Our machine-builder customers want a small six-axis collaborative robot arm that they can build into their own loading and packing machines. We'd sell about 300 a year. It has to carry 5 kg and reach 904 mm, measured from the shoulder axis to the last axis, because their cells are already laid out round that. Every axis should do at least 200°/s and turn at least 180° each way. The exception is the elbow, which needs to fold at least 130° either way from straight. The tool should come back to the same spot within ±0.05 mm. Keep the arm under 27 kg so that two fitters can lift it in.

It works beside people, at up to 40 °C, with dust and splashes (IP54), and nothing may hang outside where it can snag. It must notice when it touches someone and hold its load when the power goes. A trapped person must be freed without drive power. It'll be assessed to ISO 10218-1. If an axis fails, the customer should be able to change it on site.

It bolts to a 200 mm square pedestal top with four M8 bolts on a 165 mm circle at 45°, and two 6 mm dowels 120 mm apart on a line 10 mm off centre. The customers' tools centre on a 64 g6 spigot, 7 mm high, with a 42 mm recess 3.2 mm deep. They use four M6 threads on a 50 mm circle and a 6 mm dowel on the same circle, midway between two threads. Grippers plug in with an eight-pole M8 and draw up to 0.7 A at 24 V. Our cabinet stands apart and feeds the arm over one 5 m cable with 48 V DC, 20 A continuous.

# The design

**What full stretch asks of the shoulder**

The main static case is the arm held out level with 5 kg at 904 mm. I need masses before I have parts, so I estimate 4.7 kg for a large joint, 1.9 kg for a small one, and a little over 1 kg for each long link. Taking moments about the shoulder: (1.1 × 0.20 + 4.7 × 0.41 + 1.2 × 0.60 + 3.8 × 0.79 + 2.3 × 0.90 + 5 × 0.90) × 9.81 = 122 N m. The same sum gives about 52 N m at the elbow and 8 N m at the first wrist axis. If the load's centre lies 100 mm off the tool face, each holds up to 5 N m more.

One joint size for all six axes would be simplest. But three large joints in the wrist add 2.8 kg each at 0.79, 0.79 and 0.90 m, which is another 68 N m. The shoulder would then hold 190 N m and need a bigger joint again. Six sizes would fit each load best, but at 300 arms a year that means six sets of castings and spares. I choose two sizes: large for J1 to J3, small for J4 to J6. That makes 900 of each a year.

**Folding past itself**

If both links lay in one plane, their 114 mm wide ends, 64 mm from the elbow axis, would touch at 2 × atan(57/64) = 83° apart. The elbow would fold only 97°. So the forearm runs beside the upper arm, with the centre lines 155 mm apart: 81 mm to the joint's output face and 74 mm of crank in the forearm. At the waist 155 − 44.5 − 31 = 79.5 mm stays free between them.

The wrist comes back toward the upper arm's plane, so it meets the shoulder first. That happens at about 147° of fold in its worst pose, and the controller stops it there. The lengths are 408 mm for the upper arm, 385 for the forearm and 111 for the wrist, which make 904.

**One joint, drawn twice**

A planetary gear with one arc minute of backlash moves the tool by 904 × 0.00029 = 0.26 mm, five times the allowance. I use strain wave gears, size 25 and size 17, each bought with its crossed roller bearing. The flexible toothed hat stands still and the rigid ring round it turns, so the ratio is 101.

The large motor gives 1.76 N m: × 101 × 0.8 = 142 N m, which I rate at 140. The gear allows 204 N m at peak. The small motor's 0.39 N m gives 31 N m, with a 70 N m peak. At 3,790 and 4,210 rpm the outputs turn at 225 and 250°/s. With the load's centre 100 mm off the tool face J5 sees about 10 N m; J6 sees 5 with it 100 mm off its own axis. J1 carries no weight about its axis, only acceleration. At full stretch J2 has 82 N m left to accelerate some 12 kg m², its motor included, so full speed takes about 0.6 s.

Every joint is hollow. A stainless tube, 18 or 15 mm in the bore, runs from the output flange back through the motor shaft. It keeps the wires off the spinning shaft and carries the output's angle to a second encoder at the back. Contact is found from motor current and the difference between the two encoders. A torque sensor would be more sensitive, but it would lengthen each joint.

The spring-applied brake sits behind the motor: 2.5 × 101 = 252 N m on the large joint, twice the weight, and 50 N m on the small one.

**Seams that carry torque and come apart**

A flange with axial bolts outside a 114 mm seam would add two 7 mm heads and make every large joint at least 128 mm wide. Instead a spigot enters a socket, and radial countersunk screws hold it: twelve M4 on a large seam, ten M2.5 on a small one. Four pressed dowels locate it. Even without the screws they take the peak torque: 204 / 0.047 / 4 = 1.1 kN each. That presses 105 MPa on each hole, and A356 yields at about 165 once hardened to T6, which the castings' drawings must call for. An O-ring seals the spigot and a rubber band covers the screw heads. There are nine seams, five large and four small.

**Castings and turned parts**

The housings are T-shaped, with rooms that bar stock would waste. At 900 a year each, I have them gravity die cast in A356 round two sand cores, then machined and painted. The base, upper arm and forearm come at 300 a year and are sand cast in the same alloy, each round one core, with 4.5 mm walls in the two arms.

The upper arm narrows to 89 mm outside and 80 inside. With J2's peak torque its stress there is 204,000 / 24,000 = 8.5 MPa. The forearm's tube is 62 outside and 53 inside, and J3's whole peak gives it 204,000 / 10,900 = 19 MPa. Sand-cast A356-T6 bears about 60 MPa in fatigue, so strength is not what sets these walls.

The caps are PC-ABS mouldings. Their screws clamp brass bushes onto brass pillars, so the plastic doesn't creep under the heads. Output flanges, motor carriers and brake plates are turned from 6061 bar. Motor shafts are 42CrMo4, ground where bearings and seals sit. Drive board, encoders and brake lie at the cap's end of each joint. On the large boards a 3 mm aluminium angle leads the transistors' heat down to the motor carrier.

**Wires through turning joints**

Slip rings would allow endless turning, but nobody asks for it and the tube has no room for them. I run the wires straight through and let them twist. Two harnesses go from board to board: one for power, one for the bus and a second 48 V feed. They are tied untwisted at mid-travel. J5 twists them most, with 360° each way on a short free length. I estimate 3,230° per metre on wire that should bear 3,440. J2's thicker wire has the least margin: 2,530 against 2,550.

The second feed is the only source for the brake coils and the gate drivers. The cabinet's safety relay opens it at a stop, and the brakes then close whatever the firmware does. In their 30 ms the tool sinks about ½ × 9.81 × 0.03² = 4 mm. To free someone, a hold-to-run key feeds this rail from a battery in the cabinet and releases one chosen brake. The key has a 7 m lead, for the cable's 5 m, the arm's 0.9 and a step beyond, so whoever pushes the arm can hold it. With the brake alone released, a raised arm would drop on that person, so the drive board first shorts the motor's windings and the arm sinks slowly.

**Building and changing joints**

Each joint is built on the bench: motor unit into the housing, gear over it, output flange and tube, then encoders and board. The arm goes up from the base, joint by joint, with each harness threaded on the way. Each seam gets its band once it is screwed, and each harness is plugged in once its joint is on. Then the caps go on, the foot's remaining openings are closed, and the arm is calibrated. To change a joint, the fitter takes off the caps, unplugs the harnesses, peels back the bands at both its seams and undoes the screws.

**Against the brief**

- Payload and reach: the reach is met, 904 mm. The payload isn't shown yet: 127 N m with the load's centre 100 mm off the tool face, against 140 rated, leaves 9% on estimated masses that omit the wires. So the parts have to be weighed and the sum redone, the motor's heat in a long hold at 40 °C has to be tested, and the output bearings' moment rating still has to be confirmed with the supplier.
- Speed: met with nobody in or near the arm's reach, 225°/s at the slowest axes.
- Travel: missed at J2 on this pedestal. The joint itself turns ±360°, but with the upper arm straight down the elbow joint's output face would be 64 mm from J1's axis, and the pedestal reaches out to 100. Can the customers' cells do without that part of J2's swing? If not, a spacer must set J2 further out until the forearm clears the pedestal too, which loads J1's bearing more. Its length and that load have still to be worked out, and the model has no such spacer. Until then the controller stops J2 short of the pedestal. The other axes meet it: at least ±210°, and 147° of fold at the elbow in the worst wrist pose, without a gripper. With J4 folded right back, the tool would strike the forearm if J5 pointed it that way, so the controller prevents that too. No axis has a hard stop, so the controller and the encoders' turn count guard the wires.
- Repeatability ±0.05 mm: to be tested.
- Mass under 27 kg: met on estimate. The joints and links add up to about 24 kg, which I set as nominal. The wires and the components on the boards come on top, so the nominal figure is at risk until an arm is weighed.
- IP54 and 40 °C: to be tested.
- Nothing outside to snag: met along the arm; only the cabinet cable at the base and the gripper's own lead show.
- Holding without power: met by calculation, 252 N m against 127.
- Freeing a person: to be tested. Lifting the loaded arm at full stretch takes 122 / 0.904 = 135 N and the gear's friction on top, which is a hard push, and the shorted windings resist it more the faster it goes. How slowly a raised arm sinks against them has to be measured too.
- Contact sensing and ISO 10218-1: to be tested; sensing without a torque sensor is the main doubt. At full stretch J2 swings the tool at 3.93 × 0.904 = 3.6 m/s and needs about 1 m to stop it. Unless a scanner finds nobody within reach, or near enough to walk into it before the arm has slowed, a safety-rated limit in the controller holds the arm to a speed proved in contact tests, which lengthens cycles. Those tests have still to set that speed.
- Changing an axis on site: to be tested. The seams come apart, but their screws are threadlocked, harness ties have to be cut, and the arm needs recalibrating.
- Pedestal: met, with a 180 mm foot on the 200 mm top, four 8.5 mm holes at 45° on a 165 mm circle, and two 6 mm dowel holes 120 mm apart, 10 mm off centre.
- Tool face: met, with a 64 g6 spigot 7 mm high, a 42 mm recess 3.2 mm deep, and four M6 threads on a 50 mm circle with the 6 mm dowel hole midway between two. A gripper made for the 63 mm ISO pilot needs an adapter.
- Gripper supply: met, 0.8 A at the M8 socket.
- 48 V, 20 A: met with both feeds counted, but only because the controller shares out the power. The second feed draws up to 1.25 A, and with 20 A on the main feed the two would take 21.25. So the controller holds the main feed to 20 − 1.25 = 18.75 A. The motors add up to 2.6 kW and that feed brings 900 W, so not all axes can pull fully at once.
- Wire life in J5 and J2: to be tested, because the margins are thin.

design.py (build123d, millimetres) builds the pieces and their assembly, and ends with product, the parts list, where each made piece names the folder of its shop programs. Its other words: bodies: what moves as one, the first standing still; joins: how the copies of a body hold; joints: a tree, each at 0 in the pose drawn; couples: gears, screws, belts and cables; order: each copy with the way it comes from, and how far; show: about six seconds of the product at work; stands: false if it is held, hung or bolted down; mounted: what a wall, door or bench holds; yearly: how many are made in a year; spec: the ratings, loads, sizes and flows of such a product; drives: what moves each axis; tools: tool points with their payload; unit: two parts of one bought reducer or screw; harnesses: wires and cables with their ends, holds and runs, cut to length; tolerances: datums, sizes and fits that matter, by piece. Part 1 of 3:

FILE: design.py
"""Six-axis collaborative arm: 5 kg payload, 904 mm reach. Three large and three small servo joints."""
import math
from functools import cache

from build123d import *


# ---------------------------------------------------------------- axes
REACH, SHOULDER_HEIGHT, UPPER_ARM, FOREARM = 904, 140.1, 408, 385
WRIST = REACH - UPPER_ARM - FOREARM
ELBOW_CRANK = 74  # from the elbow's output face to the forearm's centre line
TOOL_FACE = 99  # from J5
STRAIGHT_ELBOW = 89  # J3 when the arm is stretched out
POSE = (-3.5, -34.5, 188, 98, 90, 80)
# The controller's collision model ends the elbow's fold sooner where the wrist would meet the shoulder: at -58 and 236 in the worst wrist pose.
# It also stops J2 before the arm meets the pedestal, and J4 and J5 before the tool meets the forearm.
TRAVEL = ((-360, 360), (-360, 360), (-78, 256), (-210, 210), (-360, 360), (-210, 210))
RATIO = 101  # 200 teeth stand still, 202 turn

# ---------------------------------------------------------------- fits and threads
PILOT_PLAY, BOND_GAP, BEARING_GRIP = 0.06, 0.04, 0.01  # on the diameter; bearing shafts k5
LEAD, EDGE = 0.5, 0.3  # chamfers
PITCH = {2: 0.4, 2.5: 0.45, 3: 0.5, 4: 0.7, 6: 1}
CLEAR = {2: 2.4, 2.5: 2.9, 3: 3.4, 4: 4.5}
CAP_HEAD = {2: 3.8, 2.5: 4.5, 3: 5.5, 4: 7}  # ISO 4762
SUNK_HEAD = 2.24  # ISO 10642, times the thread
STATOR_GAP, SLIP, FLOAT_PLAY = 0.08, 0.02, 0.03  # on the diameter: for the stator's adhesive, in the fits that centre the gear, and round the sprung bearing
SEAM_PLAY, PIN_PLAY, PIN_GRIP = 0.06, 0.03, 0.02  # on the diameter: round a seam's spigot, round the free ends of the dowels that locate it, and where these are pressed in
SPIGOT_ZONE, PIN_ZONE = 0.025, 0.02  # true position of a seam's spigot or socket, and of its dowel holes
FLATS_PLAY, DISC_FLOAT = 0.15, 1  # across the motor shaft's flats, and how far they run on past the brake disc, which slides on them
END_GAP = 0.3  # behind a spigot's end, so that the seam's outer faces bear
RUNNING_GAP = 0.3  # between a housing and the band that turns beside it
GASKET, GASKET_GAP, FOAM, FOAM_GAP = 1, 0.8, 2, 1.35  # free and squeezed: rubber sheet of 40 Shore A, and sponge
CORD, GLAND_DEPTH, GLAND_W, GLAND_AT = 1.5, 1.15, 2, 1.2  # O-rings
OUTPUT_SEAL_W, MOUTH_LEAD = 7, 0.8  # the shaft seal in a housing's mouth, on the diameters of DIN 3760
LIP_ENTRY, LIP_PLAY, LIP_ARC = 1.2, 0.4, 240  # the housing's lip inside the cap
BUSH_L, BUSH_GRIP = 2.5, 0.04  # the brass bushes under the caps' screws, as long as the floor is thick
WALL = 4.5  # cast links
BOARD_T = 1.6
LINK_PEG, PEG_D, PEGS = 4.6, 3, {2: (0,), 3: (0,), 4: (-2.36, 2.36)}  # pegs of the Molex Micro-Fit 43045 headers, behind the mouth

# ---------------------------------------------------------------- joints: (J1 to J3, J4 to J6)
# z runs along the joint's axis toward the cap, x out through the side port.
JOINT_SIZES = dict(
    name=("Large", "Small"),
    seam_d=(114, 85), ring_w=(3.5, 3), band_w=(9, 6),
    out=(81, 58), port=(64, WRIST - 58), top=(86, 70),
    belly_d=(118, 88), belly_z=(-8, -4), crown_d=(107, 81), crown_r=(16, 9), dome=(1, 1),
    cut_z=(36, 28), cut_angle=(27, 25), blend_top=(64, 47),
    cap_wall=(2.5, 2.2), cap_circle=(100, 73), cap_angles=((45, 105, -105, -45), (60, 180, -60)), cap_pillar=(80, 60), bush_d=(4.5, 3.8),
    # seams
    spigot_d=(101, 73), spigot_bore=(88, 63), spigot_l=(14, 10), seam_m=(4, 2.5), seam_screw=(10, 8), seam_count=(12, 10), o_ring=(98, 70),
    pin_d=(3, 2.5), pin_l=(8, 6), pin_angles=((30, 120, -120, -30), (36, 108, -108, -36)),
    # strain wave gear with crossed roller bearing
    gear_size=(25, 17), gear_d=(110, 80), gear_l=(34, 26.5), race_l=(22, 15), spline_d=(85, 60), cam_d=(61, 42), cam_l=(11, 8),
    gear_m=(4, 3), gear_circle=(102, 74), gear_start=(0, 15), gear_screw=(35, 25), spline_circle=(77, 54), spline_screw=(12, 10),
    case_pilot=(88, 63), spline_pilot=(63, 44), web=(6, 4.5), shoulder=(12, 9), room_d=(106.5, 79), window=(34, 26),
    # motor
    carrier_d=(92, 66), carrier_t=(5, 4), hub_d=(50, 38), stator_d=(85, 60), stator_bore=(53, 38), stack=(23, 12), winding=(5.5, 4),
    shaft_d=(30, 25), shaft_bore=(23, 19), rotor_bore=(35, 28), bearing=(("6806", 30, 42, 7), ("6705", 25, 32, 4)), seal=((40, 5), (32, 4)),
    tip_d=(26, 21), tip_seal=((34, 4), (29, 4)),
    clip_d=(26.6, 22), clip_t=(1.5, 1.2), plate_spigot=(8, 7), plate_lip=(2, 1.5), lead_r=(38.2, 26.5), notch_w=(11, 9),
    shaft_ring=((29, 2.3), (24.2, 1.75)), bore_ring=((43.2, 2.3), (33.2, 2.3)), spring_strip=(0.5, 0.4), spring_free=(1.6, 1.45),  # snap rings by groove and width
    # brake, encoders, tube and board
    m=(3, 2.5), brake_d=(69, 48), brake_l=(18, 12), brake_circle=(62, 42), brake_screw=(20, 12),
    tube_d=(22, 18), tube_bore=(18, 15), tube_bearing=(("6704", 20, 27, 4), ("6703", 17, 23, 4)),
    track_d=(49, 40), head_r=(24.5, 20.5), head_angles=((80, 98), (74, 97)),
    pillar_circle=(78, 55), pillar_af=(5, 4.5), lower_pillar=(25, 19), upper_pillar=(10, 10), board_d=(92, 66), board_bore=(22, 16),
    link_mouth=((16, 27), (13, 15.8)), link_ways=(4, 3), bus_sockets=(((22, 10), (35, -17.5)), ((19.2, 8), (23.5, -8))),
    socket_r=(40.5, 28.5), port_tab_r=(18.5, 9.5), port_tab_angle=(-20, 0),
)
GEAR_COUNT, SPLINE_COUNT, PILLAR_ANGLES, BRAKE_ANGLES, PLATE_ANGLES = 12, 16, (0, 120, 240), (30, 150, 270), (45, 135, 225, 315)
NOTCH_ANGLE, MOTOR_SOCKET_ANGLE, SENSOR_SOCKET_ANGLE, BRAKE_LEAD_ANGLE, SET_SCREW_ANGLE, TAB_ANGLE = 205, 180, 220, 280, 180, 0
DOWEL_ANGLE, KEY_ANGLE, KEY_D, KEY_L, KEY_ENTRY, KEY_HEIGHT = 135, 90, 2, 4, 1, 3  # the pins that clock the carrier and the stator
WRIST_MOUTH, WRIST_WAYS = (24, -10.5), 2  # the large board's fused outlet
BRIDGE_X, BRIDGE_TIP, BRIDGE_W, BRIDGE_T, BRIDGE_BEND, BRIDGE_LAP, BRIDGE_HOLES, BOARD_FLAT = -45, -16, 38, 3, 3, 11, (-5, 5), -44.2  # heat bridge
PAD_L, PAD_T, PAD_GAP, TRANSISTOR_H = 9, 3, 2.5, 1.1  # its pad, free and squeezed
SPLINE_THREAD, PILLAR_THREAD, SET_SCREW_L, BORE_RING_T, BEARING_SUNK, BEARING_FLOAT = 8, 7.5, 3, 1.5, 3.2, 0.8
GEAR_PILOT, BRAKE_PILOT, SPRING_T, BRACKET_T, PLATE_THREAD, PILLAR_STUD = 2, 1.5, 1, 5, 6.5, 5
TRACK_T, RING_HUB, AIR_GAP = 1.5, 4, 0.5  # encoder ring
HEAD_L, HEAD_W, HEAD_H, HEAD_HOLES, HEAD_M = 9, 18, 4, 13, 2  # read head
SLEEVE_L, SLEEVE_WALL, SLEEVE_COLLAR, SLEEVE_MOUTH = 16, 1.1, 2, 1.2
SLEEVE_BEAD, BEAD_L, BEAD_RAMP, SLIT_W, SLIT_L = 0.4, 2.2, 1.6, 1, 12
TAB_T, TAB_W, TAB_FOOT, TAB_RISE, TAB_TONGUE, TAB_BEND, TAB_TIE, TAB_NOTCH, TAB_HOLE = 1.5, 7, 4.5, 8, 8.5, 1.5, 10.5, 3, 3.2  # cable tie tab
TAB_NOTCH_Y = 4.3  # shallow notches keep the tie, and leave the wires a flat bed
PORT_TAB_FOOT, PORT_TAB_TONGUE, PORT_TAB_TIE, PORT_TAB_M, PORT_TAB_THREAD, PORT_TAB_SEAT = 11, 10, 6, 2.5, 5.5, 20


def spaced(count, start=0):
    return [start + 360 * k / count for k in range(count)]


def polar(r, angle):
    return r * math.cos(math.radians(angle)), r * math.sin(math.radians(angle))


def on_circle(d, angles):
    return [polar(d / 2, a) for a in angles]


class JointSize:
    """One column of JOINT_SIZES, and the heights that follow from it."""

    def __init__(j, column):
        vars(j).update({name: pair[column] for name, pair in JOINT_SIZES.items()})
        j.socket_l = j.ring_w + j.band_w
        j.socket_depth = j.spigot_l + END_GAP
        j.trench_bore = j.spigot_bore - 1
        j.pin_seat = j.socket_l + j.web - j.socket_depth
        j.seam_at = j.ring_w + j.band_w / 2
        j.seam_angles = spaced(j.seam_count, 180 / j.seam_count)
        j.pins = on_circle((j.spigot_d + j.spigot_bore) / 2 - LEAD, j.pin_angles)
        j.groove_d = j.gear_d - 0.6
        j.nose_z = j.socket_l - j.out
        j.mouth_z = j.nose_z + RUNNING_GAP
        j.gland_d = j.spigot_d - 2 * GLAND_DEPTH
        j.spline_z = j.nose_z + j.web
        j.boss_z = j.spline_z + j.tip_seal[1]
        j.cam_z = j.boss_z + 3.5
        j.tip_z, j.tip_top = j.spline_z + 0.7, j.boss_z + 0.2
        j.carrier_z = j.spline_z + j.gear_l
        j.gear_head_z = j.carrier_z - j.race_l - j.gear_m
        j.shoulder_z = j.carrier_z + j.carrier_t
        j.room_z = j.shoulder_z + j.shoulder
        j.floor_z = j.shoulder_z - 0.5
        j.front_top = j.floor_z - BEARING_SUNK
        j.front_z = j.front_top - j.bearing[3]
        j.seal_z = j.front_z - j.clip_t - 0.7 - j.seal[1]
        j.stack_z = j.floor_z + 1.5 + j.winding
        j.rear_z = j.stack_z + j.stack + j.winding + 1.5
        j.lip_z = j.rear_z + j.plate_spigot
        j.brake_z = j.lip_z + j.plate_lip
        j.magnet_l = j.brake_l - 5.5
        j.track_z = j.brake_z + j.brake_l + 1
        j.bracket_z = j.brake_z + j.lower_pillar
        j.bracket_top = j.bracket_z + BRACKET_T
        j.tube_top = j.bracket_top + HEAD_H + AIR_GAP + TRACK_T
        j.board_z = j.bracket_top + j.upper_pillar
        j.board_top = j.board_z + BOARD_T
        j.cap_seat = j.room_z + j.cap_pillar + BUSH_L
        j.end_d, j.end_flats, j.brake_flats = j.shaft_d - 2, j.shaft_d - 3.6, j.shaft_d - 1.6
        j.plate_d = j.stator_d + 0.5
        j.plate_screw_z = j.lip_z - SUNK_HEAD * j.m / 2 - 1
        j.dowel_at = polar(j.gear_circle / 2, j.gear_start + DOWEL_ANGLE)
        j.notch_r = (j.brake_d + j.notch_w) / 2 - 0.5
        j.disc_z = j.brake_z + j.magnet_l - 2
        j.cut = Plane((0, 0, j.cut_z), x_dir=Vector(1, 0, 0).rotate(Axis.Y, -j.cut_angle), z_dir=Vector(0, 0, 1).rotate(Axis.Y, -j.cut_angle))
        j.port_face = Plane((j.port, 0, 0), x_dir=(0, 0, -1), z_dir=(1, 0, 0))
        j.port_tab = j.port_face.location * Rot(0, 0, j.port_tab_angle) * Pos(j.port_tab_r, 0, j.belly_d / 2 - 1.5 - j.port)
        j.port_tab_seat = j.port_tab * Pos(-4, 0, 0)
        j.out_face = Plane.XY.offset(-j.out)


LARGE, SMALL = JointSize(0), JointSize(1)

# ---------------------------------------------------------------- base
BASE_D, BASE_RIM, BASE_TOP, BASE_DRAFT = 180, 26, SHOULDER_HEIGHT - LARGE.out, 1.5
BASE_FLARE = ((LARGE.seam_d, BASE_TOP), (122, 47), (144, 34), (BASE_D, BASE_RIM), (220, 22))  # diameter, height
BOLT_CIRCLE, BOLT_D, BOLT_SEAT, POCKET_W = 165, 8.5, 11, 16.5  # takes an ISO 7089 M8 washer
DOWEL_D, DOWEL_DEPTH, DOWELS = 6, 10, ((10, 60), (10, -60))
EARTH_ANGLE, EARTH_SEAT, EARTH_W, EARTH_M, EARTH_DEPTH = -103, 15, 14, 4, 8
POCKETS = ((BOLT_SEAT, POCKET_W, spaced(4, 45)), (EARTH_SEAT, EARTH_W, [EARTH_ANGLE]))
BOX_X, BOX_W, BOX_H, BOX_EDGE, BOX_BLEND = 76.5, 88, 47, 5, 6
PLATE_W, PLATE_H, PLATE_T, PLATE_R, PLATE_Z, PLATE_SEAT = 78, 34, 2.5, 4, 25, 73.5
PLATE_HOLES, PLATE_DEPTH = [(u, v) for u in (-33, 33) for v in (-12, 12)], 7
HATCH_W, HATCH_H, HATCH_X = 54, 24, 50
GASKET_SLOT = (65, 26)  # leaves a narrow land between the plate's screws, so that they squeeze it all round
VAULT_L, VAULT_W, VAULT_H = 124, 92, 38
FLOOR_L, FLOOR_W, FLOOR_T, FLOOR_SEAT, FLOOR_DEPTH = 146, 110, 2.5, 4.2, 6
FLOOR_HOLES = [(u * x, v * y) for x, y in ((23, 50), (62, 23)) for u in (-1, 1) for v in (-1, 1)]
BASE_TAB_X, BASE_TAB_DEPTH, BOND_AT, LUG_T = 50, 8, (49, 14), 0.8  # tie tab and toothed earth lug under the vault
INLET_HOLE, INLET_SQUARE, INLET_PITCH, INLET_FLANGE, INLET_BACK = 20, 26, 19.8, 3.2, 6  # M23 flange socket
INLET_PINS, INLET_WAYS, INLET_EARTH = [*on_circle(12, spaced(9)), *on_circle(4.6, spaced(3))], 4, 9

# ---------------------------------------------------------------- links
UPPER_ARM_WAIST = ((90, 104.5), (115, 96), (150, 91), (UPPER_ARM / 2, 89))  # distance from J2, diameter; the same from J3
FOREARM_D, FOREARM_TUBE = 62, 270
# Sections of the forearm's elbow: x and z on the outside of the bend, x and z on the inside, width
ELBOW_ROWS = ((-57, ELBOW_CRANK, 57, ELBOW_CRANK, 114), (-56, 58, 58, 66, 113), (-50, 33, 61, 55, 109), (-35, 6, 65, 46, 101), (-9, -16, 71, 40, 90),
              (27, -28, 80, 36, 78), (66, -31, 94, 33, 68), (108, -31, 119, 31.5, 63.5),
              *((x, -FOREARM_D / 2, x, FOREARM_D / 2, FOREARM_D) for x in range(FOREARM_TUBE - 114, FOREARM_TUBE + 1, 38)))
ELBOW_FACE = Plane.XY.offset(ELBOW_CRANK)
WRIST_FACE = Plane((FOREARM - SMALL.port, 0, 0), x_dir=(0, 0, 1), z_dir=(-1, 0, 0))

# ---------------------------------------------------------------- tool flange; z = 0 is its face
TOOL_D, TOOL_L, TOOL_SPIGOT_D, TOOL_SPIGOT_L, TOOL_EDGE = 84, TOOL_FACE - SMALL.out, 63.98, 7, 1.5  # spigot 64 g6
TOOL_CIRCLE, TOOL_M, TOOL_THREAD, TOOL_DOWEL_D, TOOL_DOWEL_DEPTH = 50, 6, 12, 6, 8
RECESS_D, RECESS_DEPTH, COVER_T, COVER_CIRCLE, COVER_M, COVER_DEPTH, COVER_HEAD = 42, 3.2, 2.5, 36, 2, 5, 3.8
COVER_D, DISH_D, DISH_DEPTH = RECESS_D - 0.2, 30, 0.8
TOOL_FLOOR, TOOL_RELIEF, TOOL_BORE, COVER_O_RING = 19, (46, 2.5), 26, 27
TOOL_BOARD_D, TOOL_BOARD_CIRCLE, TOOL_BOARD_ANGLES, TOOL_BOARD_THREAD = 62, 53, (270, 90, 180), 6
FITTING_Z, SOCKET_SEAT, SOCKET_OUT, BUTTON_ANGLES, BUTTON_D, BUTTON_SEAT = 30, 41.2, 47.4, (315, 45), 12, 41.2
SOCKET_D, SOCKET_PITCH, BUTTON_PITCH, SPOT_FACE, FITTING_L = 8, 0.5, 0.75, 2.5, 9
LIGHT_ANGLE, LIGHT_D = 75, 5
TOOL_LINK_MOUTH, TOOL_LINK_WAYS, TOOL_BUS_SOCKET, TOOL_SOCKETS = (-13, -8), 2, (7, -3), {"J2": (17, 0), "J3": (4, 17), "J4": (13, -13), "J5": (13, 13)}


# ================================================================ features
def broken(corners):
    """Corners (diameter, z) or (diameter, z, chamfer) as points (radius, z)."""
    points = [Vector(c[0] / 2, c[1]) for c in corners]
    out = []
    for k, (p, corner) in enumerate(zip(points, corners)):
        beside = (points[k - 1], points[(k + 1) % len(points)])
        out += [p + (q - p).normalized() * corner[2] for q in beside] if len(corner) > 2 else [p]
    return [(p.X, p.Y) for p in out]


def turned(corners, on=Plane.XY, mode=Mode.ADD):
    """Revolves a profile about the normal of a plane."""
    with BuildSketch(Plane(on.origin, x_dir=on.x_dir, z_dir=-on.y_dir)) as profile:
        with BuildLine():
            Polyline(broken(corners), close=True)
        make_face()
    revolve(profile.sketch, Axis(on.origin, on.z_dir), mode=mode)


def ring(outside, inside, z0, z1, on=Plane.XY, mode=Mode.ADD):
    turned([(inside, z0), (outside, z0), (outside, z1), (inside, z1)], on, mode)


def facing(z, way, points):
    """Places at height z whose normals point up (1) or down (-1), out of the metal."""
    return [Plane((x, y, z), x_dir=(1, 0, 0), z_dir=(0, 0, way)).location for x, y in points]


def radial(d, z, angles, on=Plane.XY):
    """Places round a cylinder whose normals point outward."""
    return [on.location * Rot(0, 0, a) * Pos(d / 2, 0, z) * Rot(0, 90, 0) for a in angles]


def drilled(places, d, depth):
    with Locations(*places):
        Cylinder(d / 2, depth, align=(Align.CENTER, Align.CENTER, Align.MAX), mode=Mode.SUBTRACT)


def core_depth(m, thread):
    return thread + 2 * PITCH[m]


def tapped(places, m, thread):
    """Blind threads, with the tap drill's hole under them."""
    drilled(places, m, thread)
    drilled(places, m - PITCH[m], core_depth(m, thread))


def countersunk(places, m, depth):
    above = [place * Pos(0, 0, 1) for place in places]
    drilled(above, CLEAR[m], depth + 1)
    with Locations(*above):
        Cone(m / 2, SUNK_HEAD * m / 2 + 1, (SUNK_HEAD - 1) * m / 2 + 1, align=(Align.CENTER, Align.CENTER, Align.MAX), mode=Mode.SUBTRACT)


def flatted_bore(d, flats, z0, z1):
    with BuildSketch(Plane.XY.offset(z0)) as bore:
        Circle(d / 2)
        Rectangle(flats, d + 1, mode=Mode.INTERSECT)
    extrude(bore.sketch, z1 - z0, mode=Mode.SUBTRACT)


def spigot(j, face):
    """The male half of a seam"""
    d = j.spigot_d - SEAM_PLAY
    turned([(0, -1), (d, -1), (d, j.spigot_l, LEAD), (0, j.spigot_l)], face)


def spigot_holes(j, face):
    """The O-ring's groove, radial threads 1.5 diameters from the end, and reamed holes for the socket's dowels"""
    ring(j.spigot_d + 1, j.gland_d, GLAND_AT, GLAND_AT + GLAND_W, face, Mode.SUBTRACT)
    drilled(radial(j.spigot_d, j.seam_at, j.seam_angles, face), j.seam_m, (j.spigot_d - j.spigot_bore) / 2 + 0.5)
    drilled([face.location * p for p in facing(j.spigot_l, 1, j.pins)], j.pin_d + PIN_PLAY, j.pin_l / 2)


def pin_hole(j, at):
    """Takes the free end of a clocking pin; the place's normal points into the metal"""
    d = j.pin_d + 0.2
    turned([(0, 0), (d, 0), (d, d), (0, 1.3 * d)], Plane(at), Mode.SUBTRACT)


def socket_holes(j, face):
    """A seam's female half: countersinks in line with the spigot's threads, and the seats of four dowels, spaced so that it fits one way only"""
    countersunk(radial(j.groove_d, j.seam_at, j.seam_angles, face), j.seam_m, (j.groove_d - j.spigot_d) / 2 + 0.5)
    drilled([face.location * p for p in facing(j.socket_depth, -1, j.pins)], j.pin_d - PIN_GRIP, j.pin_seat)


# ================================================================ housings and caps
def barrel_line(j, wall=0):
    return Edge.make_three_point_arc((j.seam_d / 2 - wall, j.nose_z), (j.belly_d / 2 - wall, j.belly_z), (j.crown_d / 2 - wall, j.top - j.dome - wall))


def barrel_radius(j, z):
    arc = barrel_line(j)
    return arc.arc_center.X + math.sqrt(arc.radius ** 2 - (z - arc.arc_center.Y) ** 2)


@cache
def barrel(j, wall=0):
    """The slightly bellied body that housing and cap share."""
    with BuildPart() as body:
        with BuildSketch(Plane.XZ.rotated((0, 0, 180))) as profile:
            with BuildLine():
                side = add(barrel_line(j, wall)).edge()
                TangentArc((0, j.top - wall), side @ 1, tangent=(1, 0))
                Polyline((0, j.top - wall), (0, j.nose_z), side @ 0)
            make_face()
            fillet(profile.vertices().sort_by_distance(side @ 1)[0], j.crown_r - wall)
        revolve(axis=Axis.Z)
    return body.part


def neck_point(j, angle, t):
    """On the blend from the port's rim (t = 0) to just under the barrel's skin (t = 1)."""
    up, across = polar(1, angle)
    rim = Vector(j.port, across * j.seam_d / 2, up * j.seam_d / 2)
    low = j.nose_z + 0.5
    z, turn = up * (j.blend_top - low) / 2 + up * up * (j.blend_top + low) / 2, across * (75 + 15 * across ** 2)
    foot, normal = Vector(*polar(barrel_radius(j, z) - 0.3, turn), z), Vector(*polar(1, turn))
    chord = rim - foot
    handles = rim - Vector(0.5 * chord.X, 0, 0), foot + (chord - normal * chord.dot(normal)) * 0.35
    return rim * (1 - t) ** 3 + handles[0] * 3 * t * (1 - t) ** 2 + handles[1] * 3 * t * t * (1 - t) + foot * t ** 3


@cache
def neck(j):
    """The side port, lofted into the barrel."""
    angles = spaced(32, 180)
    loop = lambda points: Wire([Edge.make_spline(points, periodic=True, parameters=list(range(len(points) + 1)))])
    rows = [loop([neck_point(j, a, k / 6) for a in angles]) for k in range(7)]
    root = loop([Vector(-j.port / 4, *polar(j.seam_d / 3, a)[::-1]) for a in angles])
    skin = Shell.make_loft(rows).faces() + Shell.make_loft([rows[-1], root], ruled=True).faces()
    return Solid(Shell([Face(rows[0]), *skin, Face(root)])).fix()


@cache
def tee(j):
    with BuildPart() as body:
        add(barrel(j))
        add(neck(j))
    return body.part


@cache
def port_room(j):
    """The hollow behind the port, and the cable window through the barrel's wall"""
    wide, start = j.seam_d - 2 * WALL - 1, j.port * 0.55
    with BuildPart() as room:
        turned([(0, start), (wide, start), (wide, j.port - 8), (j.spigot_bore, j.port - 4), (j.spigot_bore, j.port + j.spigot_l), (0, j.port + j.spigot_l)], Plane.YZ)
        ring(j.belly_d - 1, 0, -j.out, j.top, mode=Mode.SUBTRACT)
        with BuildSketch(Plane.YZ.offset(start)):
            low, high = j.room_z + 2, j.spigot_bore / 2 - 5
            with Locations((0, (low + high) / 2)):
                RectangleRounded(j.window, high - low, 8)
        extrude(amount=j.port - start)
    return room.part


def rim_oval(j, inset=0.1, lift=0):
    """Centre and half axes of the oval in which the cap meets the housing, so far inside the skin up to a height above the rim."""
    run, rise = polar(1, j.cut_angle)
    radius = lambda s, h: barrel_radius(j, j.cut_z + s * rise + h * run) - inset
    low, high = -j.belly_d / 2, j.belly_d / 2
    for _ in range(4):
        low, high = (lift * rise - radius(low, lift)) / run, radius(high, 0) / run
    centre = (low + high) / 2
    return centre, high - centre, radius(centre, lift)


def lip_oval(j):
    return rim_oval(j, j.cap_wall + LIP_PLAY, LIP_ENTRY)


def housing(j):
    with BuildPart() as part:
        add(tee(j))
        spigot(j, j.port_face)
        split(bisect_by=j.cut.offset(-FOAM_GAP), keep=Keep.BOTTOM)
        centre, long, short = lip_oval(j)
        with BuildSketch(j.cut.offset(-FOAM_GAP)):  # centres the cap and takes a knock on it
            with Locations((centre, 0)):
                Ellipse(long, short)
            split(bisect_by=Plane.YZ.offset(centre - polar(long, LIP_ARC / 2)[0]), keep=Keep.BOTTOM)
        extrude(amount=FOAM_GAP + LIP_ENTRY)
        turned([(0, -j.out), (j.belly_d, -j.out), (j.belly_d, j.mouth_z), (j.gear_d, j.mouth_z, MOUTH_LEAD), (j.gear_d, j.shoulder_z), (j.carrier_d + 1, j.shoulder_z),
                (j.carrier_d + 1, j.room_z), (j.room_d, j.room_z), (j.room_d, j.top), (0, j.top)], mode=Mode.SUBTRACT)
        add(port_room(j), mode=Mode.SUBTRACT)
        spigot_holes(j, j.port_face)
        drilled([j.port_tab_seat * Pos(0, 0, 2)], PORT_TAB_SEAT, 2)
        tapped([j.port_tab], PORT_TAB_M, PORT_TAB_THREAD)
        drilled(facing(j.shoulder_z, -1, on_circle(j.gear_circle, spaced(GEAR_COUNT, j.gear_start))), j.gear_m, j.shoulder)
        drilled(facing(j.shoulder_z, -1, on_circle(j.cap_circle, j.cap_angles)), j.m, j.shoulder)
        pin_hole(j, Pos(*j.dowel_at, j.shoulder_z))
    return part.part


@cache
def cap_room(j):
    """The inside of the cap, less its screw bosses"""
    foot, r = j.room_z + j.cap_pillar, CAP_HEAD[j.m] / 2 + 0.4 + 0.6 * j.cap_wall
    with BuildPart() as room:
        add(barrel(j, j.cap_wall))
        with BuildSketch(Plane.XY.offset(foot)):
            with Locations(*[Rot(0, 0, a) * Pos(j.cap_circle / 2 + r, 0) for a in j.cap_angles]):
                SlotOverall(4 * r, 2 * r)
        extrude(amount=j.top - foot, taper=-1.5, mode=Mode.SUBTRACT)
    return room.part


@cache
def cap_outside(j):
    """The cap as one lump, with its screw wells."""
    r, depth = CAP_HEAD[j.m] / 2 + 0.4, j.top - j.cap_seat
    with BuildPart() as body:
        add(barrel(j))
        with Locations(*facing(j.cap_seat, 1, on_circle(j.cap_circle, j.cap_angles))):
            Cone(r, r + depth * math.tan(math.radians(1.5)), depth, align=(Align.CENTER, Align.CENTER, Align.MIN), mode=Mode.SUBTRACT)
        drilled(facing(j.cap_seat, 1, on_circle(j.cap_circle, j.cap_angles)), j.bush_d - BUSH_GRIP, BUSH_L)
    return body.part


def cap(j):
    with BuildPart() as part:
        add(cap_outside(j))
        split(bisect_by=j.cut, keep=Keep.TOP)
        add(cap_room(j), mode=Mode.SUBTRACT)
    return part.part


def cap_gasket(j):
    centre, long, short = rim_oval(j)
    with BuildPart() as part:
        with BuildSketch():
            Ellipse(long, short)
            Ellipse(long - j.cap_wall, short - j.cap_wall, mode=Mode.SUBTRACT)
        extrude(amount=FOAM)
    return part.part


def band_profile(j):
    bore = math.floor(0.98 * j.groove_d * 2) / 2  # the bore as moulded, 2% under its seat; the outside as it sits
    return [(bore, 0), (j.seam_d, 0, EDGE), (j.seam_d, j.band_w, EDGE), (bore, j.band_w)]


def band(j):
    with BuildPart() as part:
        turned(band_profile(j))
    return part.part


# ================================================================ base and links
def box_face(side, x):
    return Plane((side * x, 0, PLATE_Z), x_dir=(0, side, 0), z_dir=(side, 0, 0))


@cache
def base_outside():
    """A flared foot, blended into a box on each side."""
    lean, beyond = math.tan(math.radians(BASE_DRAFT)), BASE_D / 2 + 15
    with BuildPart() as body:
        with BuildSketch(Plane.YZ):
            with BuildLine():
                flare = Spline([(d / 2, z) for d, z in BASE_FLARE])
                Polyline(flare @ 0, (0, BASE_TOP), (0, -1), ((flare @ 1).X, -1), flare @ 1)
            make_face()
        revolve(axis=Axis.Z)
        with BuildSketch(Plane.YZ) as box:
            Trapezoid(BOX_W, BOX_H, 90 - BASE_DRAFT, align=(Align.CENTER, Align.MIN))
            fillet(box.vertices().group_by(Axis.Y)[-1], BOX_EDGE)
        extrude(amount=2 * beyond, both=True)
        for side in (1, -1):
            split(bisect_by=box_face(side, BOX_X + 5), keep=Keep.BOTTOM)
        fillet([e for e in body.edges() if BASE_RIM < (e @ 0.5).Z < BOX_H + 0.5 and 1 < abs((e @ 0.5).X) < BOX_X and e.geom_type != GeomType.LINE], BOX_BLEND)
        for side in (1, -1):
            split(bisect_by=box_face(side, BOX_X), keep=Keep.BOTTOM)
        turned([(0, 0), (BASE_D, 0), (BASE_D - 2 * lean * beyond, beyond), (0, beyond)], mode=Mode.INTERSECT)
    return body.part


@cache
def base_room():
    with BuildPart() as room:
        with BuildSketch():
            SlotOverall(VAULT_L, VAULT_W)
        extrude(amount=VAULT_H, taper=2)
        fillet(room.edges().group_by(Axis.Z)[-1], 4)
        ring(LARGE.spigot_bore, 0, 0, BASE_TOP + LARGE.spigot_l)
    return room.part


def make_base():
    with BuildPart() as part:
        add(base_outside())
        spigot(LARGE, Plane.XY.offset(BASE_TOP))
        add(base_room(), mode=Mode.SUBTRACT)
        spigot_holes(LARGE, Plane.XY.offset(BASE_TOP))
        for seat, width, angles in POCKETS:
            with BuildSketch(Plane.XY.offset(seat)):
                with Locations(*[Rot(0, 0, a) * Pos(BOLT_CIRCLE / 2 + width / 2, 0) for a in angles]):
                    SlotCenterToCenter(width, width)
            extrude(amount=BOX_H, mode=Mode.SUBTRACT)
        drilled(facing(0, -1, on_circle(BOLT_CIRCLE, spaced(4, 45))), BOLT_D, BOLT_SEAT)
        drilled(facing(0, -1, DOWELS), DOWEL_D, DOWEL_DEPTH)
        tapped(facing(EARTH_SEAT, 1, on_circle(BOLT_CIRCLE, [EARTH_ANGLE])), EARTH_M, EARTH_DEPTH)
        with BuildSketch():
            SlotOverall(FLOOR_L + 0.6, FLOOR_W + 0.6)
        extrude(amount=FLOOR_SEAT, mode=Mode.SUBTRACT)
        tapped(facing(FLOOR_SEAT, -1, FLOOR_HOLES), 3, FLOOR_DEPTH)
        tapped(facing(VAULT_H, -1, [(BASE_TAB_X, 0)]), 3, BASE_TAB_DEPTH)
        tapped(facing(VAULT_H, -1, [BOND_AT]), EARTH_M, EARTH_DEPTH + 1)
        for side in (1, -1):
            seat = box_face(side, PLATE_SEAT)
            with BuildSketch(seat):
                RectangleRounded(PLATE_W + 0.6, PLATE_H + 0.6, PLATE_R + 0.3)
            extrude(amount=BOX_X - PLATE_SEAT, mode=Mode.SUBTRACT)
            with BuildSketch(seat):
                RectangleRounded(HATCH_W, HATCH_H, PLATE_R + 1)
            extrude(amount=HATCH_X - PLATE_SEAT, mode=Mode.SUBTRACT)
            tapped([seat.location * Pos(u, v) for u, v in PLATE_HOLES], 3, PLATE_DEPTH)
    return part.part


def socket_outside(j):
    """A link's end, from its face inward: a narrow land and the band's groove."""
    return [(j.seam_d, 0, EDGE), (j.seam_d, j.ring_w), (j.groove_d, j.ring_w), (j.groove_d, j.socket_l)]


def socket(j, face):
    """The female half of a seam"""
    turned([(j.spigot_d, 0, LEAD), *socket_outside(j), (j.spigot_d, j.socket_l)], face)
    ring(j.spigot_d, 0, j.socket_l, j.socket_depth, face, Mode.SUBTRACT)
    socket_holes(j, face)


UPPER_ARM_FACES = (Plane.XY.offset(LARGE.port), Plane((0, 0, UPPER_ARM - LARGE.port), x_dir=(1, 0, 0), z_dir=(0, 0, -1)))


@cache
def upper_arm_body(wall=0):
    """The waisted tube between its two bands; with a wall, its hollow."""
    first = (LARGE.port + LARGE.socket_l, LARGE.seam_d)
    half = [(d / 2 - wall, z) for z, d in (first, *UPPER_ARM_WAIST)]
    line = half + [(r, UPPER_ARM - z) for r, z in half[-2::-1]]
    with BuildPart() as body:
        with BuildSketch(Plane.XZ):
            with BuildLine():
                Spline(line)
                Polyline(line[-1], (0, line[-1][1]), (0, line[0][1]), line[0])
            make_face()
        revolve(axis=Axis.Z)
        if wall:
            for face in UPPER_ARM_FACES:
                turned([(LARGE.spigot_bore, 0), (LARGE.seam_d, 0), (LARGE.seam_d, LARGE.socket_depth + 18), (LARGE.spigot_bore, LARGE.socket_depth + 5)], face, Mode.SUBTRACT)
    return body.part


def make_upper_arm():
    with BuildPart() as part:
        add(upper_arm_body())
        add(upper_arm_body(WALL), mode=Mode.SUBTRACT)
        for face in UPPER_ARM_FACES:
            socket(LARGE, face)
    return part.part


@cache
def forearm_body(wall=0):
    """From the elbow's face to the wrist's band; with a wall, its hollow."""
    end = WRIST_FACE.origin.X - SMALL.socket_l
    r, mouth = FOREARM_D / 2 - wall, (SMALL.spigot_bore if wall else SMALL.seam_d) / 2
    with BuildPart() as body:
        for x0, z0, x1, z1, width in ELBOW_ROWS:
            outer, inner = Vector(x0, 0, z0), Vector(x1, 0, z1)
            with BuildSketch(Plane((outer + inner) / 2, x_dir=inner - outer, z_dir=Vector(0, 1, 0).cross(inner - outer))):
                Circle(1)
                scale(by=((inner - outer).length / 2 - wall, width / 2 - wall, 1))
        loft()
        with BuildSketch(Plane.XZ):
            with BuildLine():
                Polyline((end, mouth), (end, 0), (FOREARM_TUBE, 0), (FOREARM_TUBE, r))
                Spline((FOREARM_TUBE, r), (end, mouth), tangents=((1, 0), (1, 0 if wall else 0.2)))
            make_face()
        revolve(axis=Axis.X)
        if wall:
            turned([(LARGE.spigot_bore, 1), (2 * LARGE.seam_d, 1), (2 * LARGE.seam_d, -12), (LARGE.seam_d, -12), (LARGE.spigot_bore, -3)], ELBOW_FACE, Mode.SUBTRACT)
    return body.part


def make_forearm():
    with BuildPart() as part:
        add(forearm_body())
        spigot(LARGE, ELBOW_FACE)
        add(forearm_body(WALL), mode=Mode.SUBTRACT)
        ring(LARGE.spigot_bore, 0, -1, LARGE.spigot_l, ELBOW_FACE, Mode.SUBTRACT)
        spigot_holes(LARGE, ELBOW_FACE)
        socket(SMALL, WRIST_FACE)
    return part.part


def hatch_plate(thickness, opening=None):
    with BuildPart() as part:
        with BuildSketch():
            RectangleRounded(PLATE_W, PLATE_H, PLATE_R)
            with Locations(*PLATE_HOLES):
                Circle(CLEAR[3] / 2, mode=Mode.SUBTRACT)
            if opening:
                SlotOverall(*opening, mode=Mode.SUBTRACT)
        extrude(amount=thickness)
    return part.part


def make_blank_plate():
    return hatch_plate(PLATE_T)


def make_plate_gasket():
    return hatch_plate(GASKET, GASKET_SLOT)


INLET_HOLES = [(u * INLET_PITCH / 2, v * INLET_PITCH / 2) for u in (-1, 1) for v in (-1, 1)]


def make_connector_plate():
    with BuildPart() as part:
        add(hatch_plate(PLATE_T))
        ring(INLET_HOLE, 0, 0, PLATE_T, mode=Mode.SUBTRACT)
        drilled(facing(PLATE_T, 1, INLET_HOLES), 2.5, PLATE_T)
    return part.part


def floor_sheet(thickness, opening=None):
    with BuildPart() as part:
        with BuildSketch():
            SlotOverall(FLOOR_L, FLOOR_W)
            with Locations(*FLOOR_HOLES):
                Circle(CLEAR[3] / 2, mode=Mode.SUBTRACT)
            if opening:
                SlotOverall(*opening, mode=Mode.SUBTRACT)
        extrude(amount=thickness)
    return part.part


def make_floor_cover():
    with BuildPart() as part:
        add(floor_sheet(FLOOR_T))
        countersunk(facing(0, -1, FLOOR_HOLES), 3, FLOOR_T)
    return part.part


def make_floor_gasket():
    return floor_sheet(GASKET, (VAULT_L, VAULT_W))


# ================================================================ made pieces inside a joint
def lathe_piece(profile):
    with BuildPart() as part:
        turned(profile)
    return part.part


def flange_profile(j, stock=0):
    """Its boss centres it in the gear and holds the seal on the motor shaft's tip. With stock in the socket, as it leaves the lathe for the mill"""
    bore, pilot, seal, mouth = j.tube_bearing[1], j.spline_pilot - SLIP, j.tip_seal[0], j.spigot_d - 2 * stock
    return [(mouth, -j.out, LEAD + stock), (j.seam_d, -j.out, EDGE), (j.seam_d, j.ring_w - j.out, EDGE), (j.groove_d, j.ring_w - j.out), (j.groove_d, j.spline_z, EDGE),
            (pilot, j.spline_z), (pilot, j.boss_z, LEAD), (seal, j.boss_z, LEAD), (seal, j.spline_z), (bore, j.spline_z, EDGE), (bore, j.nose_z, EDGE), (mouth, j.nose_z)]


def spline_holes(j):
    return on_circle(j.spline_circle, spaced(SPLINE_COUNT, 180 / SPLINE_COUNT))


def gear_holes(j):
    return on_circle(j.gear_circle, spaced(GEAR_COUNT, j.gear_start))


def output_flange(j):
    """Its edge is the bright ring beside the band; the next link's spigot goes into it. It is bedded on the gear in flange sealant."""
    with BuildPart() as part:
        turned(flange_profile(j))
        ring(j.spigot_d, j.trench_bore, j.socket_l, j.socket_depth, j.out_face, Mode.SUBTRACT)  # takes the spigot's end
        drilled(facing(j.nose_z, -1, spline_holes(j)), CLEAR[j.gear_m], j.web)
        socket_holes(j, j.out_face)
    return part.part


def tube_profile(j):
    d, seat = j.tube_bearing[1], j.bracket_top - j.tube_bearing[3] - BEARING_FLOAT
    return [(j.tube_bore, j.nose_z, LEAD), (d - BOND_GAP, j.nose_z, EDGE), (d - BOND_GAP, j.spline_z), (j.tube_d, j.spline_z), (j.tube_d, seat), (d - SLIP, seat),
            (d - SLIP, j.tube_top, EDGE), (j.tube_bore, j.tube_top, LEAD)]


def bead_grooves(j):
    """Diameter, from and to: for the sleeve in each end of the tube."""
    d, near, far = j.tube_bore + 2 * SLEEVE_BEAD + 0.2, SLEEVE_L - BEAD_L - 0.1, SLEEVE_L + 0.2
    return (d, j.nose_z + near, j.nose_z + far), (d, j.tube_top - far, j.tube_top - near)


def output_tube(j):
    """Carries the output's angle back to its encoder and keeps the wires off the motor shaft"""
    with BuildPart() as part:
        turned(tube_profile(j))
        for d, z0, z1 in bead_grooves(j):
            ring(d, 0, z0, z1, mode=Mode.SUBTRACT)
    return part.part


def sleeve_outside(j):
    bead, shank, collar = j.tube_bore + 2 * SLEEVE_BEAD, j.tube_bore - 0.2, j.tube_bearing[1] - 0.2
    return [(0, -SLEEVE_COLLAR), (collar, -SLEEVE_COLLAR, EDGE), (collar, 0), (shank, 0), (shank, SLEEVE_L - BEAD_L), (bead, SLEEVE_L - BEAD_L), (bead, SLEEVE_L - BEAD_RAMP),
            (shank, SLEEVE_L), (0, SLEEVE_L)]


def cable_sleeve(j):
    """A smooth mouth for the wires; its four fingers snap into the tube"""
    bore = j.tube_bore - 2 * SLEEVE_WALL
    with BuildPart() as part:
        turned([(bore, -SLEEVE_COLLAR, SLEEVE_MOUTH), *sleeve_outside(j)[1:-1], (bore + 0.4, SLEEVE_L)])
        for plane in (Plane.XZ, Plane.YZ):
            with BuildSketch(plane):
                with Locations((0, SLEEVE_L - SLIT_L / 2)):
                    Trapezoid(SLIT_W, SLIT_L, 89.4, rotation=180)
            extrude(amount=j.tube_d, both=True, mode=Mode.SUBTRACT)
    return part.part


def carrier_profile(j):
    seat, seal, lip, ledge, stator, pilot = j.bearing[2] + SLIP, j.seal[0], j.seal[0] - 2, j.stator_d - 2.5, j.stator_d + STATOR_GAP, j.case_pilot - SLIP
    return [(seal, j.seal_z, LEAD), (j.hub_d, j.seal_z, LEAD), (j.hub_d, j.carrier_z - GEAR_PILOT), (pilot, j.carrier_z - GEAR_PILOT, EDGE), (pilot, j.carrier_z),
            (j.gear_d - PILOT_PLAY, j.carrier_z, EDGE), (j.gear_d - PILOT_PLAY, j.shoulder_z, LEAD),
            (j.carrier_d, j.shoulder_z), (j.carrier_d, j.lip_z, EDGE), (j.plate_d, j.lip_z, EDGE), (j.plate_d, j.rear_z - 1), (stator, j.rear_z - 2), (stator, j.stack_z),
            (ledge, j.stack_z), (ledge, j.floor_z), (seat, j.floor_z, EDGE), (seat, j.front_z), (lip, j.front_z), (lip, j.seal_z + j.seal[1]), (seal, j.seal_z + j.seal[1])]


def carrier_groove(j):
    """Its far flank holds the snap ring against the bearing."""
    return j.bore_ring[0], j.front_top - 0.1, j.front_top + BORE_RING_T


def key_place(j, d):
    return radial(d, j.stack_z + KEY_HEIGHT, [KEY_ANGLE])


def bridge_screws(x):
    return [Pos(x, y, LARGE.plate_screw_z) * Rot(0, -90, 0) for y in BRIDGE_HOLES]


def motor_carrier(j):
    """A flanged cup for the stator, the shaft seal and the bearing that takes the wave generator's thrust; the gear centres on its pilot.
    The gear is packed with its maker's grease, and bedded on the carrier in flange sealant"""
    with BuildPart() as part:
        turned(carrier_profile(j))
        d, z0, z1 = carrier_groove(j)
        ring(d, 0, z0, z1, mode=Mode.SUBTRACT)
        drilled(facing(j.carrier_z, -1, gear_holes(j)), CLEAR[j.gear_m], j.carrier_t)
        drilled(facing(j.carrier_z, -1, [j.dowel_at]), j.pin_d + SLIP, j.carrier_t)
        drilled(key_place(j, j.carrier_d), KEY_D + SLIP, KEY_L)
        countersunk(radial(j.carrier_d, j.plate_screw_z, PLATE_ANGLES), j.m, (j.carrier_d - j.stator_d) / 2)
        if j is LARGE:
            with Locations((BRIDGE_X, 0, j.lip_z)):
                Box(BRIDGE_T, BRIDGE_W, BRIDGE_LAP + 1, align=(Align.MAX, Align.CENTER, Align.MAX), mode=Mode.SUBTRACT)
            drilled(bridge_screws(BRIDGE_X), CLEAR[j.m], (j.carrier_d - j.stator_d) / 2)
    return part.part


def shaft_seats(j):
    """Diameter, from and to, as ground: for the tip's seal, the cam and the two bearings."""
    seat = j.shaft_d + BEARING_GRIP
    return (j.tip_d, j.tip_z, j.tip_top), (j.end_d - SLIP, j.tip_top, j.cam_z + j.cam_l), (seat, j.cam_z + j.cam_l, j.front_top), (seat, j.rear_z, j.track_z)


def shaft_profile(j, stock=0):
    """With stock, as it leaves the lathe for the grinder."""
    tip, cam, seat, _ = (d + 2 * stock for d, *_ in shaft_seats(j))
    rotor, end, collar = j.rotor_bore - BOND_GAP, j.end_d - 0.03, j.stack_z + j.stack + 1
    return [(j.shaft_bore, j.tip_z, EDGE), (tip, j.tip_z, LEAD + stock), (tip, j.tip_top), (cam, j.tip_top, EDGE + stock),
            (cam, j.cam_z + j.cam_l), (seat, j.cam_z + j.cam_l, LEAD + stock), (seat, j.front_top),
            (j.shaft_d + 2, j.front_top), (j.shaft_d + 2, j.floor_z), (rotor, j.floor_z + 2),
            (rotor, collar), (j.rotor_bore + 3, collar), (j.rotor_bore + 3, collar + 2, EDGE), (j.shaft_d + 2, collar + 2), (j.shaft_d + 2, j.rear_z), (seat, j.rear_z),
            (seat, j.track_z, EDGE + stock), (end, j.track_z), (end, j.track_z + TRACK_T + RING_HUB, EDGE), (j.shaft_bore, j.track_z + TRACK_T + RING_HUB, EDGE)]


def shaft_flats(j):
    """Width, from and to: for the cam and for the brake disc."""
    return (j.end_flats - FLATS_PLAY, j.tip_top, j.cam_z + j.cam_l), (j.brake_flats - FLATS_PLAY, j.disc_z - DISC_FLOAT, j.track_z)


def shaft_grooves(j):
    """Diameter, from and to: their far flanks hold a ring against the cam and one against the front bearing."""
    return [(d, z - j.clip_t, z + 0.1) for d, z in ((j.clip_d, j.cam_z), (j.shaft_ring[0], j.front_z))]


def motor_shaft(j):
    with BuildPart() as part:
        turned(shaft_profile(j))
        for groove in shaft_grooves(j):
            ring(j.shaft_d + 1, *groove, mode=Mode.SUBTRACT)
        for width, z0, z1 in shaft_flats(j):
            with Locations(*[(side * (width / 2 + 2), 0, (z0 + z1) / 2) for side in (1, -1)]):
                Box(4, j.shaft_d, z1 - z0, mode=Mode.SUBTRACT)
    return part.part


def plate_profile(j):
    d, rim, floor, pilot = j.bearing[2], j.carrier_d - 2.5, j.rear_z + j.bearing[3] + SPRING_T, j.brake_z + BRAKE_PILOT
    return [(d + FLOAT_PLAY, j.rear_z, EDGE), (j.plate_d - PILOT_PLAY, j.rear_z, LEAD), (j.plate_d - PILOT_PLAY, j.lip_z), (rim, j.lip_z), (rim, j.brake_z, EDGE),
            (d - PILOT_PLAY, j.brake_z), (d - PILOT_PLAY, pilot, EDGE), (d - 4, pilot, EDGE), (d - 4, floor), (d + FLOAT_PLAY, floor)]


def plate_holes(j):
    return on_circle(j.brake_circle, BRAKE_ANGLES) + on_circle(j.pillar_circle, PILLAR_ANGLES)


def brake_plate(j):
    """Closes the motor; holds the rear bearing, the brake and the pillars. The stator's sleeved leads are laid into its notch with their plugs on"""
    with BuildPart() as part:
        turned(plate_profile(j))
        drilled(facing(j.brake_z, 1, plate_holes(j)), j.m, j.brake_z - j.rear_z)
        with BuildSketch(Plane.XY.offset(j.rear_z)):
            with Locations(Rot(0, 0, NOTCH_ANGLE) * Pos(j.notch_r + j.notch_w / 2, 0)):
                SlotCenterToCenter(j.notch_w, j.notch_w)
        extrude(amount=j.brake_z - j.rear_z, mode=Mode.SUBTRACT)
        tapped(radial(j.plate_d, j.plate_screw_z, PLATE_ANGLES), j.m, PLATE_THREAD)
        if j is LARGE:
            tapped(bridge_screws(-j.plate_d / 2), j.m, PLATE_THREAD)
    return part.part


BRIDGE_FOOT, BRIDGE_Z = LARGE.lip_z - BRIDGE_LAP, LARGE.board_top + TRANSISTOR_H + PAD_GAP


def make_heat_bridge():
    """An angle that leads the heat of a large board's six transistors down to the motor carrier"""
    with BuildPart() as part:
        with BuildSketch(Plane.XZ) as side:
            inside, outside = (BRIDGE_X, BRIDGE_Z), (BRIDGE_X - BRIDGE_T, BRIDGE_Z + BRIDGE_T)
            Polygon((BRIDGE_X, BRIDGE_FOOT), inside, (BRIDGE_TIP, BRIDGE_Z), (BRIDGE_TIP, outside[1]), outside, (outside[0], BRIDGE_FOOT), align=None)
            for corner, r in ((inside, BRIDGE_BEND), (outside, BRIDGE_BEND + BRIDGE_T)):
                fillet(side.vertices().sort_by_distance(corner)[0], r)
        extrude(amount=BRIDGE_W / 2, both=True)
        drilled(bridge_screws(BRIDGE_X - BRIDGE_T), CLEAR[LARGE.m], BRIDGE_T)
    return part.part


def head_holes(j, angle):
    return [tuple(Vector(j.head_r, side * HEAD_HOLES / 2).rotate(Axis.Z, angle))[:2] for side in (1, -1)]


def bracket_outline(j):
    with BuildSketch() as outline:
        Circle(j.head_r + HEAD_L / 2 - 0.5)
        with Locations(*[Rot(0, 0, a) * Pos(j.pillar_circle / 4, 0) for a in PILLAR_ANGLES]):
            SlotCenterToCenter(j.pillar_circle / 2, 9)
        fillet([v for v in outline.vertices() if abs(math.hypot(v.X, v.Y) - j.head_r - HEAD_L / 2 + 0.5) < 0.01], 2)
    return outline.sketch

def encoder_bracket(j):
    """Holds a read head on each face and steadies the output tube, on which its bearing centres it before the upper pillars clamp it"""
    with BuildPart() as part:
        extrude(bracket_outline(j), BRACKET_T)
        seat, floor = j.tube_bearing[2] + BOND_GAP, BRACKET_T - j.tube_bearing[3]
        turned([(0, 0), (seat - 2, 0), (seat - 2, floor), (seat, floor), (seat, BRACKET_T - EDGE), (seat + 2 * EDGE, BRACKET_T), (0, BRACKET_T)], mode=Mode.SUBTRACT)
        drilled(facing(BRACKET_T, 1, on_circle(j.pillar_circle, PILLAR_ANGLES)), CLEAR[j.m], BRACKET_T)
        drilled(facing(BRACKET_T, 1, [p for a in j.head_angles for p in head_holes(j, a)]), HEAD_M, BRACKET_T)
    return part.part


def round_board(d, bore, holes, m, pegs, flat=None):
    with BuildPart() as part:
        with BuildSketch():
            Circle(d / 2)
            if flat:
                split(bisect_by=Plane.YZ.offset(flat))
            if bore:
                Circle(bore / 2, mode=Mode.SUBTRACT)
            with Locations(*holes):
                Circle((m + 0.2) / 2, mode=Mode.SUBTRACT)
            with Locations(*pegs):
                Circle(PEG_D / 2, mode=Mode.SUBTRACT)
        extrude(amount=BOARD_T)
    return part.part


def power_sockets(j):
    """Mouth and ways: toward the tube, toward the port and, on a large board, the wrist's fused outlet."""
    x, y = j.link_mouth
    return [((x, y), j.link_ways), ((x, -y), j.link_ways), *[(WRIST_MOUTH, WRIST_WAYS)] * (j is LARGE)]


def drive_board(j):
    pegs = [(x - LINK_PEG, y + peg) for (x, y), ways in power_sockets(j) for peg in PEGS[ways]]
    return round_board(j.board_d, j.board_bore, on_circle(j.pillar_circle, PILLAR_ANGLES), j.m, pegs, BOARD_FLAT if j is LARGE else None)


def make_tool_board():
    return round_board(TOOL_BOARD_D, 0, on_circle(TOOL_BOARD_CIRCLE, TOOL_BOARD_ANGLES), 2.5, [(TOOL_LINK_MOUTH[0], TOOL_LINK_MOUTH[1] + LINK_PEG)])


def make_tie_tab():
    """A cranked strip under a screw; the harness is tied to its tongue"""
    with BuildPart() as part:
        with BuildSketch(Plane.XZ) as side:
            riser, tip = -TAB_FOOT - TAB_T, -TAB_FOOT - TAB_T - TAB_TONGUE
            Polygon((TAB_W / 2, 0), (TAB_W / 2, TAB_T), (-TAB_FOOT, TAB_T), (-TAB_FOOT, TAB_RISE), (tip, TAB_RISE), (tip, TAB_RISE - TAB_T), (riser, TAB_RISE - TAB_T), (riser, 0), align=None)
            for corners, r in ((((-TAB_FOOT, TAB_T), (riser, TAB_RISE - TAB_T)), TAB_BEND), (((riser, 0), (-TAB_FOOT, TAB_RISE)), TAB_BEND + TAB_T)):
                fillet([side.vertices().sort_by_distance(c)[0] for c in corners], r)
        extrude(amount=TAB_W / 2, both=True)
        ring(TAB_HOLE, 0, 0, TAB_T, mode=Mode.SUBTRACT)
        drilled(facing(TAB_RISE, 1, [(-TAB_TIE, side * TAB_NOTCH_Y) for side in (1, -1)]), TAB_NOTCH, TAB_T)
    return part.part


def make_port_tab():
    """An angle in the housing's port; the harness is tied to its tongue"""
    with BuildPart() as part:
        with BuildSketch(Plane.XZ) as side:
            back = -PORT_TAB_FOOT - TAB_T
            Polygon((TAB_W / 2, 0), (TAB_W / 2, TAB_T), (-PORT_TAB_FOOT, TAB_T), (-PORT_TAB_FOOT, PORT_TAB_TONGUE), (back, PORT_TAB_TONGUE), (back, 0), align=None)
            for corner, r in (((-PORT_TAB_FOOT, TAB_T), TAB_BEND), ((back, 0), TAB_BEND + TAB_T)):
                fillet(side.vertices().sort_by_distance(corner)[0], r)
        extrude(amount=TAB_W / 2, both=True)
        ring(TAB_HOLE, 0, 0, TAB_T, mode=Mode.SUBTRACT)
        drilled([Pos(-PORT_TAB_FOOT, side * TAB_NOTCH_Y, PORT_TAB_TIE) * Rot(0, 90, 0) for side in (1, -1)], TAB_NOTCH, TAB_T)
    return part.part


# ================================================================ tool end
def tool_profile():
    d, top, seat = SMALL.spigot_d - SEAM_PLAY, TOOL_L + SMALL.spigot_l, RECESS_DEPTH + COVER_T
    relief, floor, gland = TOOL_RELIEF[0], TOOL_FLOOR - TOOL_RELIEF[1], COVER_O_RING + 2 * CORD + 0.4
    return [(RECESS_D, 0, EDGE), (TOOL_SPIGOT_D, 0, LEAD), (TOOL_SPIGOT_D, TOOL_SPIGOT_L), (TOOL_D, TOOL_SPIGOT_L, TOOL_EDGE), (TOOL_D, TOOL_L), (d, TOOL_L), (d, top, LEAD),
            (SMALL.spigot_bore, top, EDGE), (SMALL.spigot_bore, TOOL_FLOOR), (relief, TOOL_FLOOR), (relief, floor), (TOOL_BORE, floor),
            (TOOL_BORE, seat + GLAND_DEPTH), (gland, seat + GLAND_DEPTH), (gland, seat), (RECESS_D, seat)]


FITTINGS = ((SOCKET_SEAT, SOCKET_D, SOCKET_PITCH, (0,)), (BUTTON_SEAT, BUTTON_D, BUTTON_PITCH, BUTTON_ANGLES))
TOOL_WALL = (TOOL_D - SMALL.spigot_bore) / 2


def make_tool_flange():
    with BuildPart() as part:
        turned(tool_profile())
        spigot_holes(SMALL, Plane.XY.offset(TOOL_L))
        tapped(facing(0, -1, on_circle(TOOL_CIRCLE, spaced(4, 45))), TOOL_M, TOOL_THREAD)
        drilled(facing(0, -1, [(TOOL_CIRCLE / 2, 0)]), TOOL_DOWEL_D, TOOL_DOWEL_DEPTH)
        tapped(facing(RECESS_DEPTH + COVER_T, -1, on_circle(COVER_CIRCLE, spaced(4))), COVER_M, COVER_DEPTH)
        tapped(facing(TOOL_FLOOR, 1, on_circle(TOOL_BOARD_CIRCLE, TOOL_BOARD_ANGLES)), 2.5, TOOL_BOARD_THREAD)
        for seat, d, _, angles in FITTINGS:
            drilled(radial(TOOL_D + 2, FITTING_Z, angles), d + SPOT_FACE, TOOL_D / 2 + 1 - seat)
            drilled(radial(TOOL_D, FITTING_Z, angles), d, TOOL_WALL + 1)
        drilled(radial(TOOL_D + 2, FITTING_Z, [LIGHT_ANGLE]), LIGHT_D, TOOL_WALL + 2)
    return part.part


COVER_PROFILE = [(0, DISH_DEPTH), (DISH_D, DISH_DEPTH), (DISH_D, 0), (COVER_D, 0), (COVER_D, COVER_T, EDGE), (0, COVER_T)]


def make_centre_cover():
    with BuildPart() as part:
        turned(COVER_PROFILE)
        with Locations(*facing(0, -1, on_circle(COVER_CIRCLE, spaced(4)))):
            CounterSinkHole(CLEAR[COVER_M] / 2, COVER_HEAD / 2, counter_sink_angle=90)
    return part.part


# ================================================================ bought units
def gear_case(j):
    """The flexspline, and the outer ring of the crossed roller bearing"""
    d, race, low, brim = j.gear_d - PILOT_PLAY, j.spline_d + 3.2, j.carrier_z - j.race_l, j.carrier_z - GEAR_PILOT - 0.5
    mid = low + j.race_l * 0.4
    with BuildPart() as part:
        turned([(race, low), (d, low, EDGE), (d, j.carrier_z, LEAD), (j.case_pilot, j.carrier_z, EDGE), (j.case_pilot, brim), (j.cam_d + 0.1, brim, LEAD), (j.cam_d + 0.1, j.cam_z),
                (j.cam_d + 1.5, j.cam_z), (j.cam_d + 1.5, brim - 0.8), (race, brim - 0.8), (race, mid + 2.5), (race + 5, mid), (race, mid - 2.5)])
        drilled(facing(low, -1, gear_holes(j)), CLEAR[j.gear_m], j.race_l)
    return part.part


def gear_output(j):
    """The rigid ring, and the bearing's inner ring"""
    d, race, low, end = j.spline_d - PILOT_PLAY, j.spline_d + 3.1, j.carrier_z - j.race_l, j.carrier_z - GEAR_PILOT - 2.3
    mid = low + j.race_l * 0.4
    with BuildPart() as part:
        turned([(j.spline_pilot, j.spline_z, EDGE), (d, j.spline_z, LEAD), (d, low), (race, low), (race, mid - 2.5), (race + 5, mid), (race, mid + 2.5), (race, end),
                (j.cam_d + 5, end), (j.cam_d + 5, j.cam_z + j.cam_l), (j.cam_d + 1.7, j.cam_z + j.cam_l), (j.cam_d + 1.7, j.cam_z), (j.spline_pilot, j.cam_z)])
        drilled(facing(j.spline_z, -1, spline_holes(j)), j.gear_m, SPLINE_THREAD)
    return part.part


def wave_generator(j):
    """The hidden cam and its thin bearing, oval by a few tenths: drawn round and as one"""
    with BuildPart() as part:
        ring(j.cam_d, 0, j.cam_z, j.cam_z + j.cam_l)
        for z in (j.cam_z, j.cam_z + j.cam_l - 1.5):
            ring(j.cam_d - 3, j.cam_d * 0.78, z, z + 1.5, mode=Mode.SUBTRACT)
        flatted_bore(j.end_d, j.end_flats, j.cam_z, j.cam_z + j.cam_l)
    return part.part
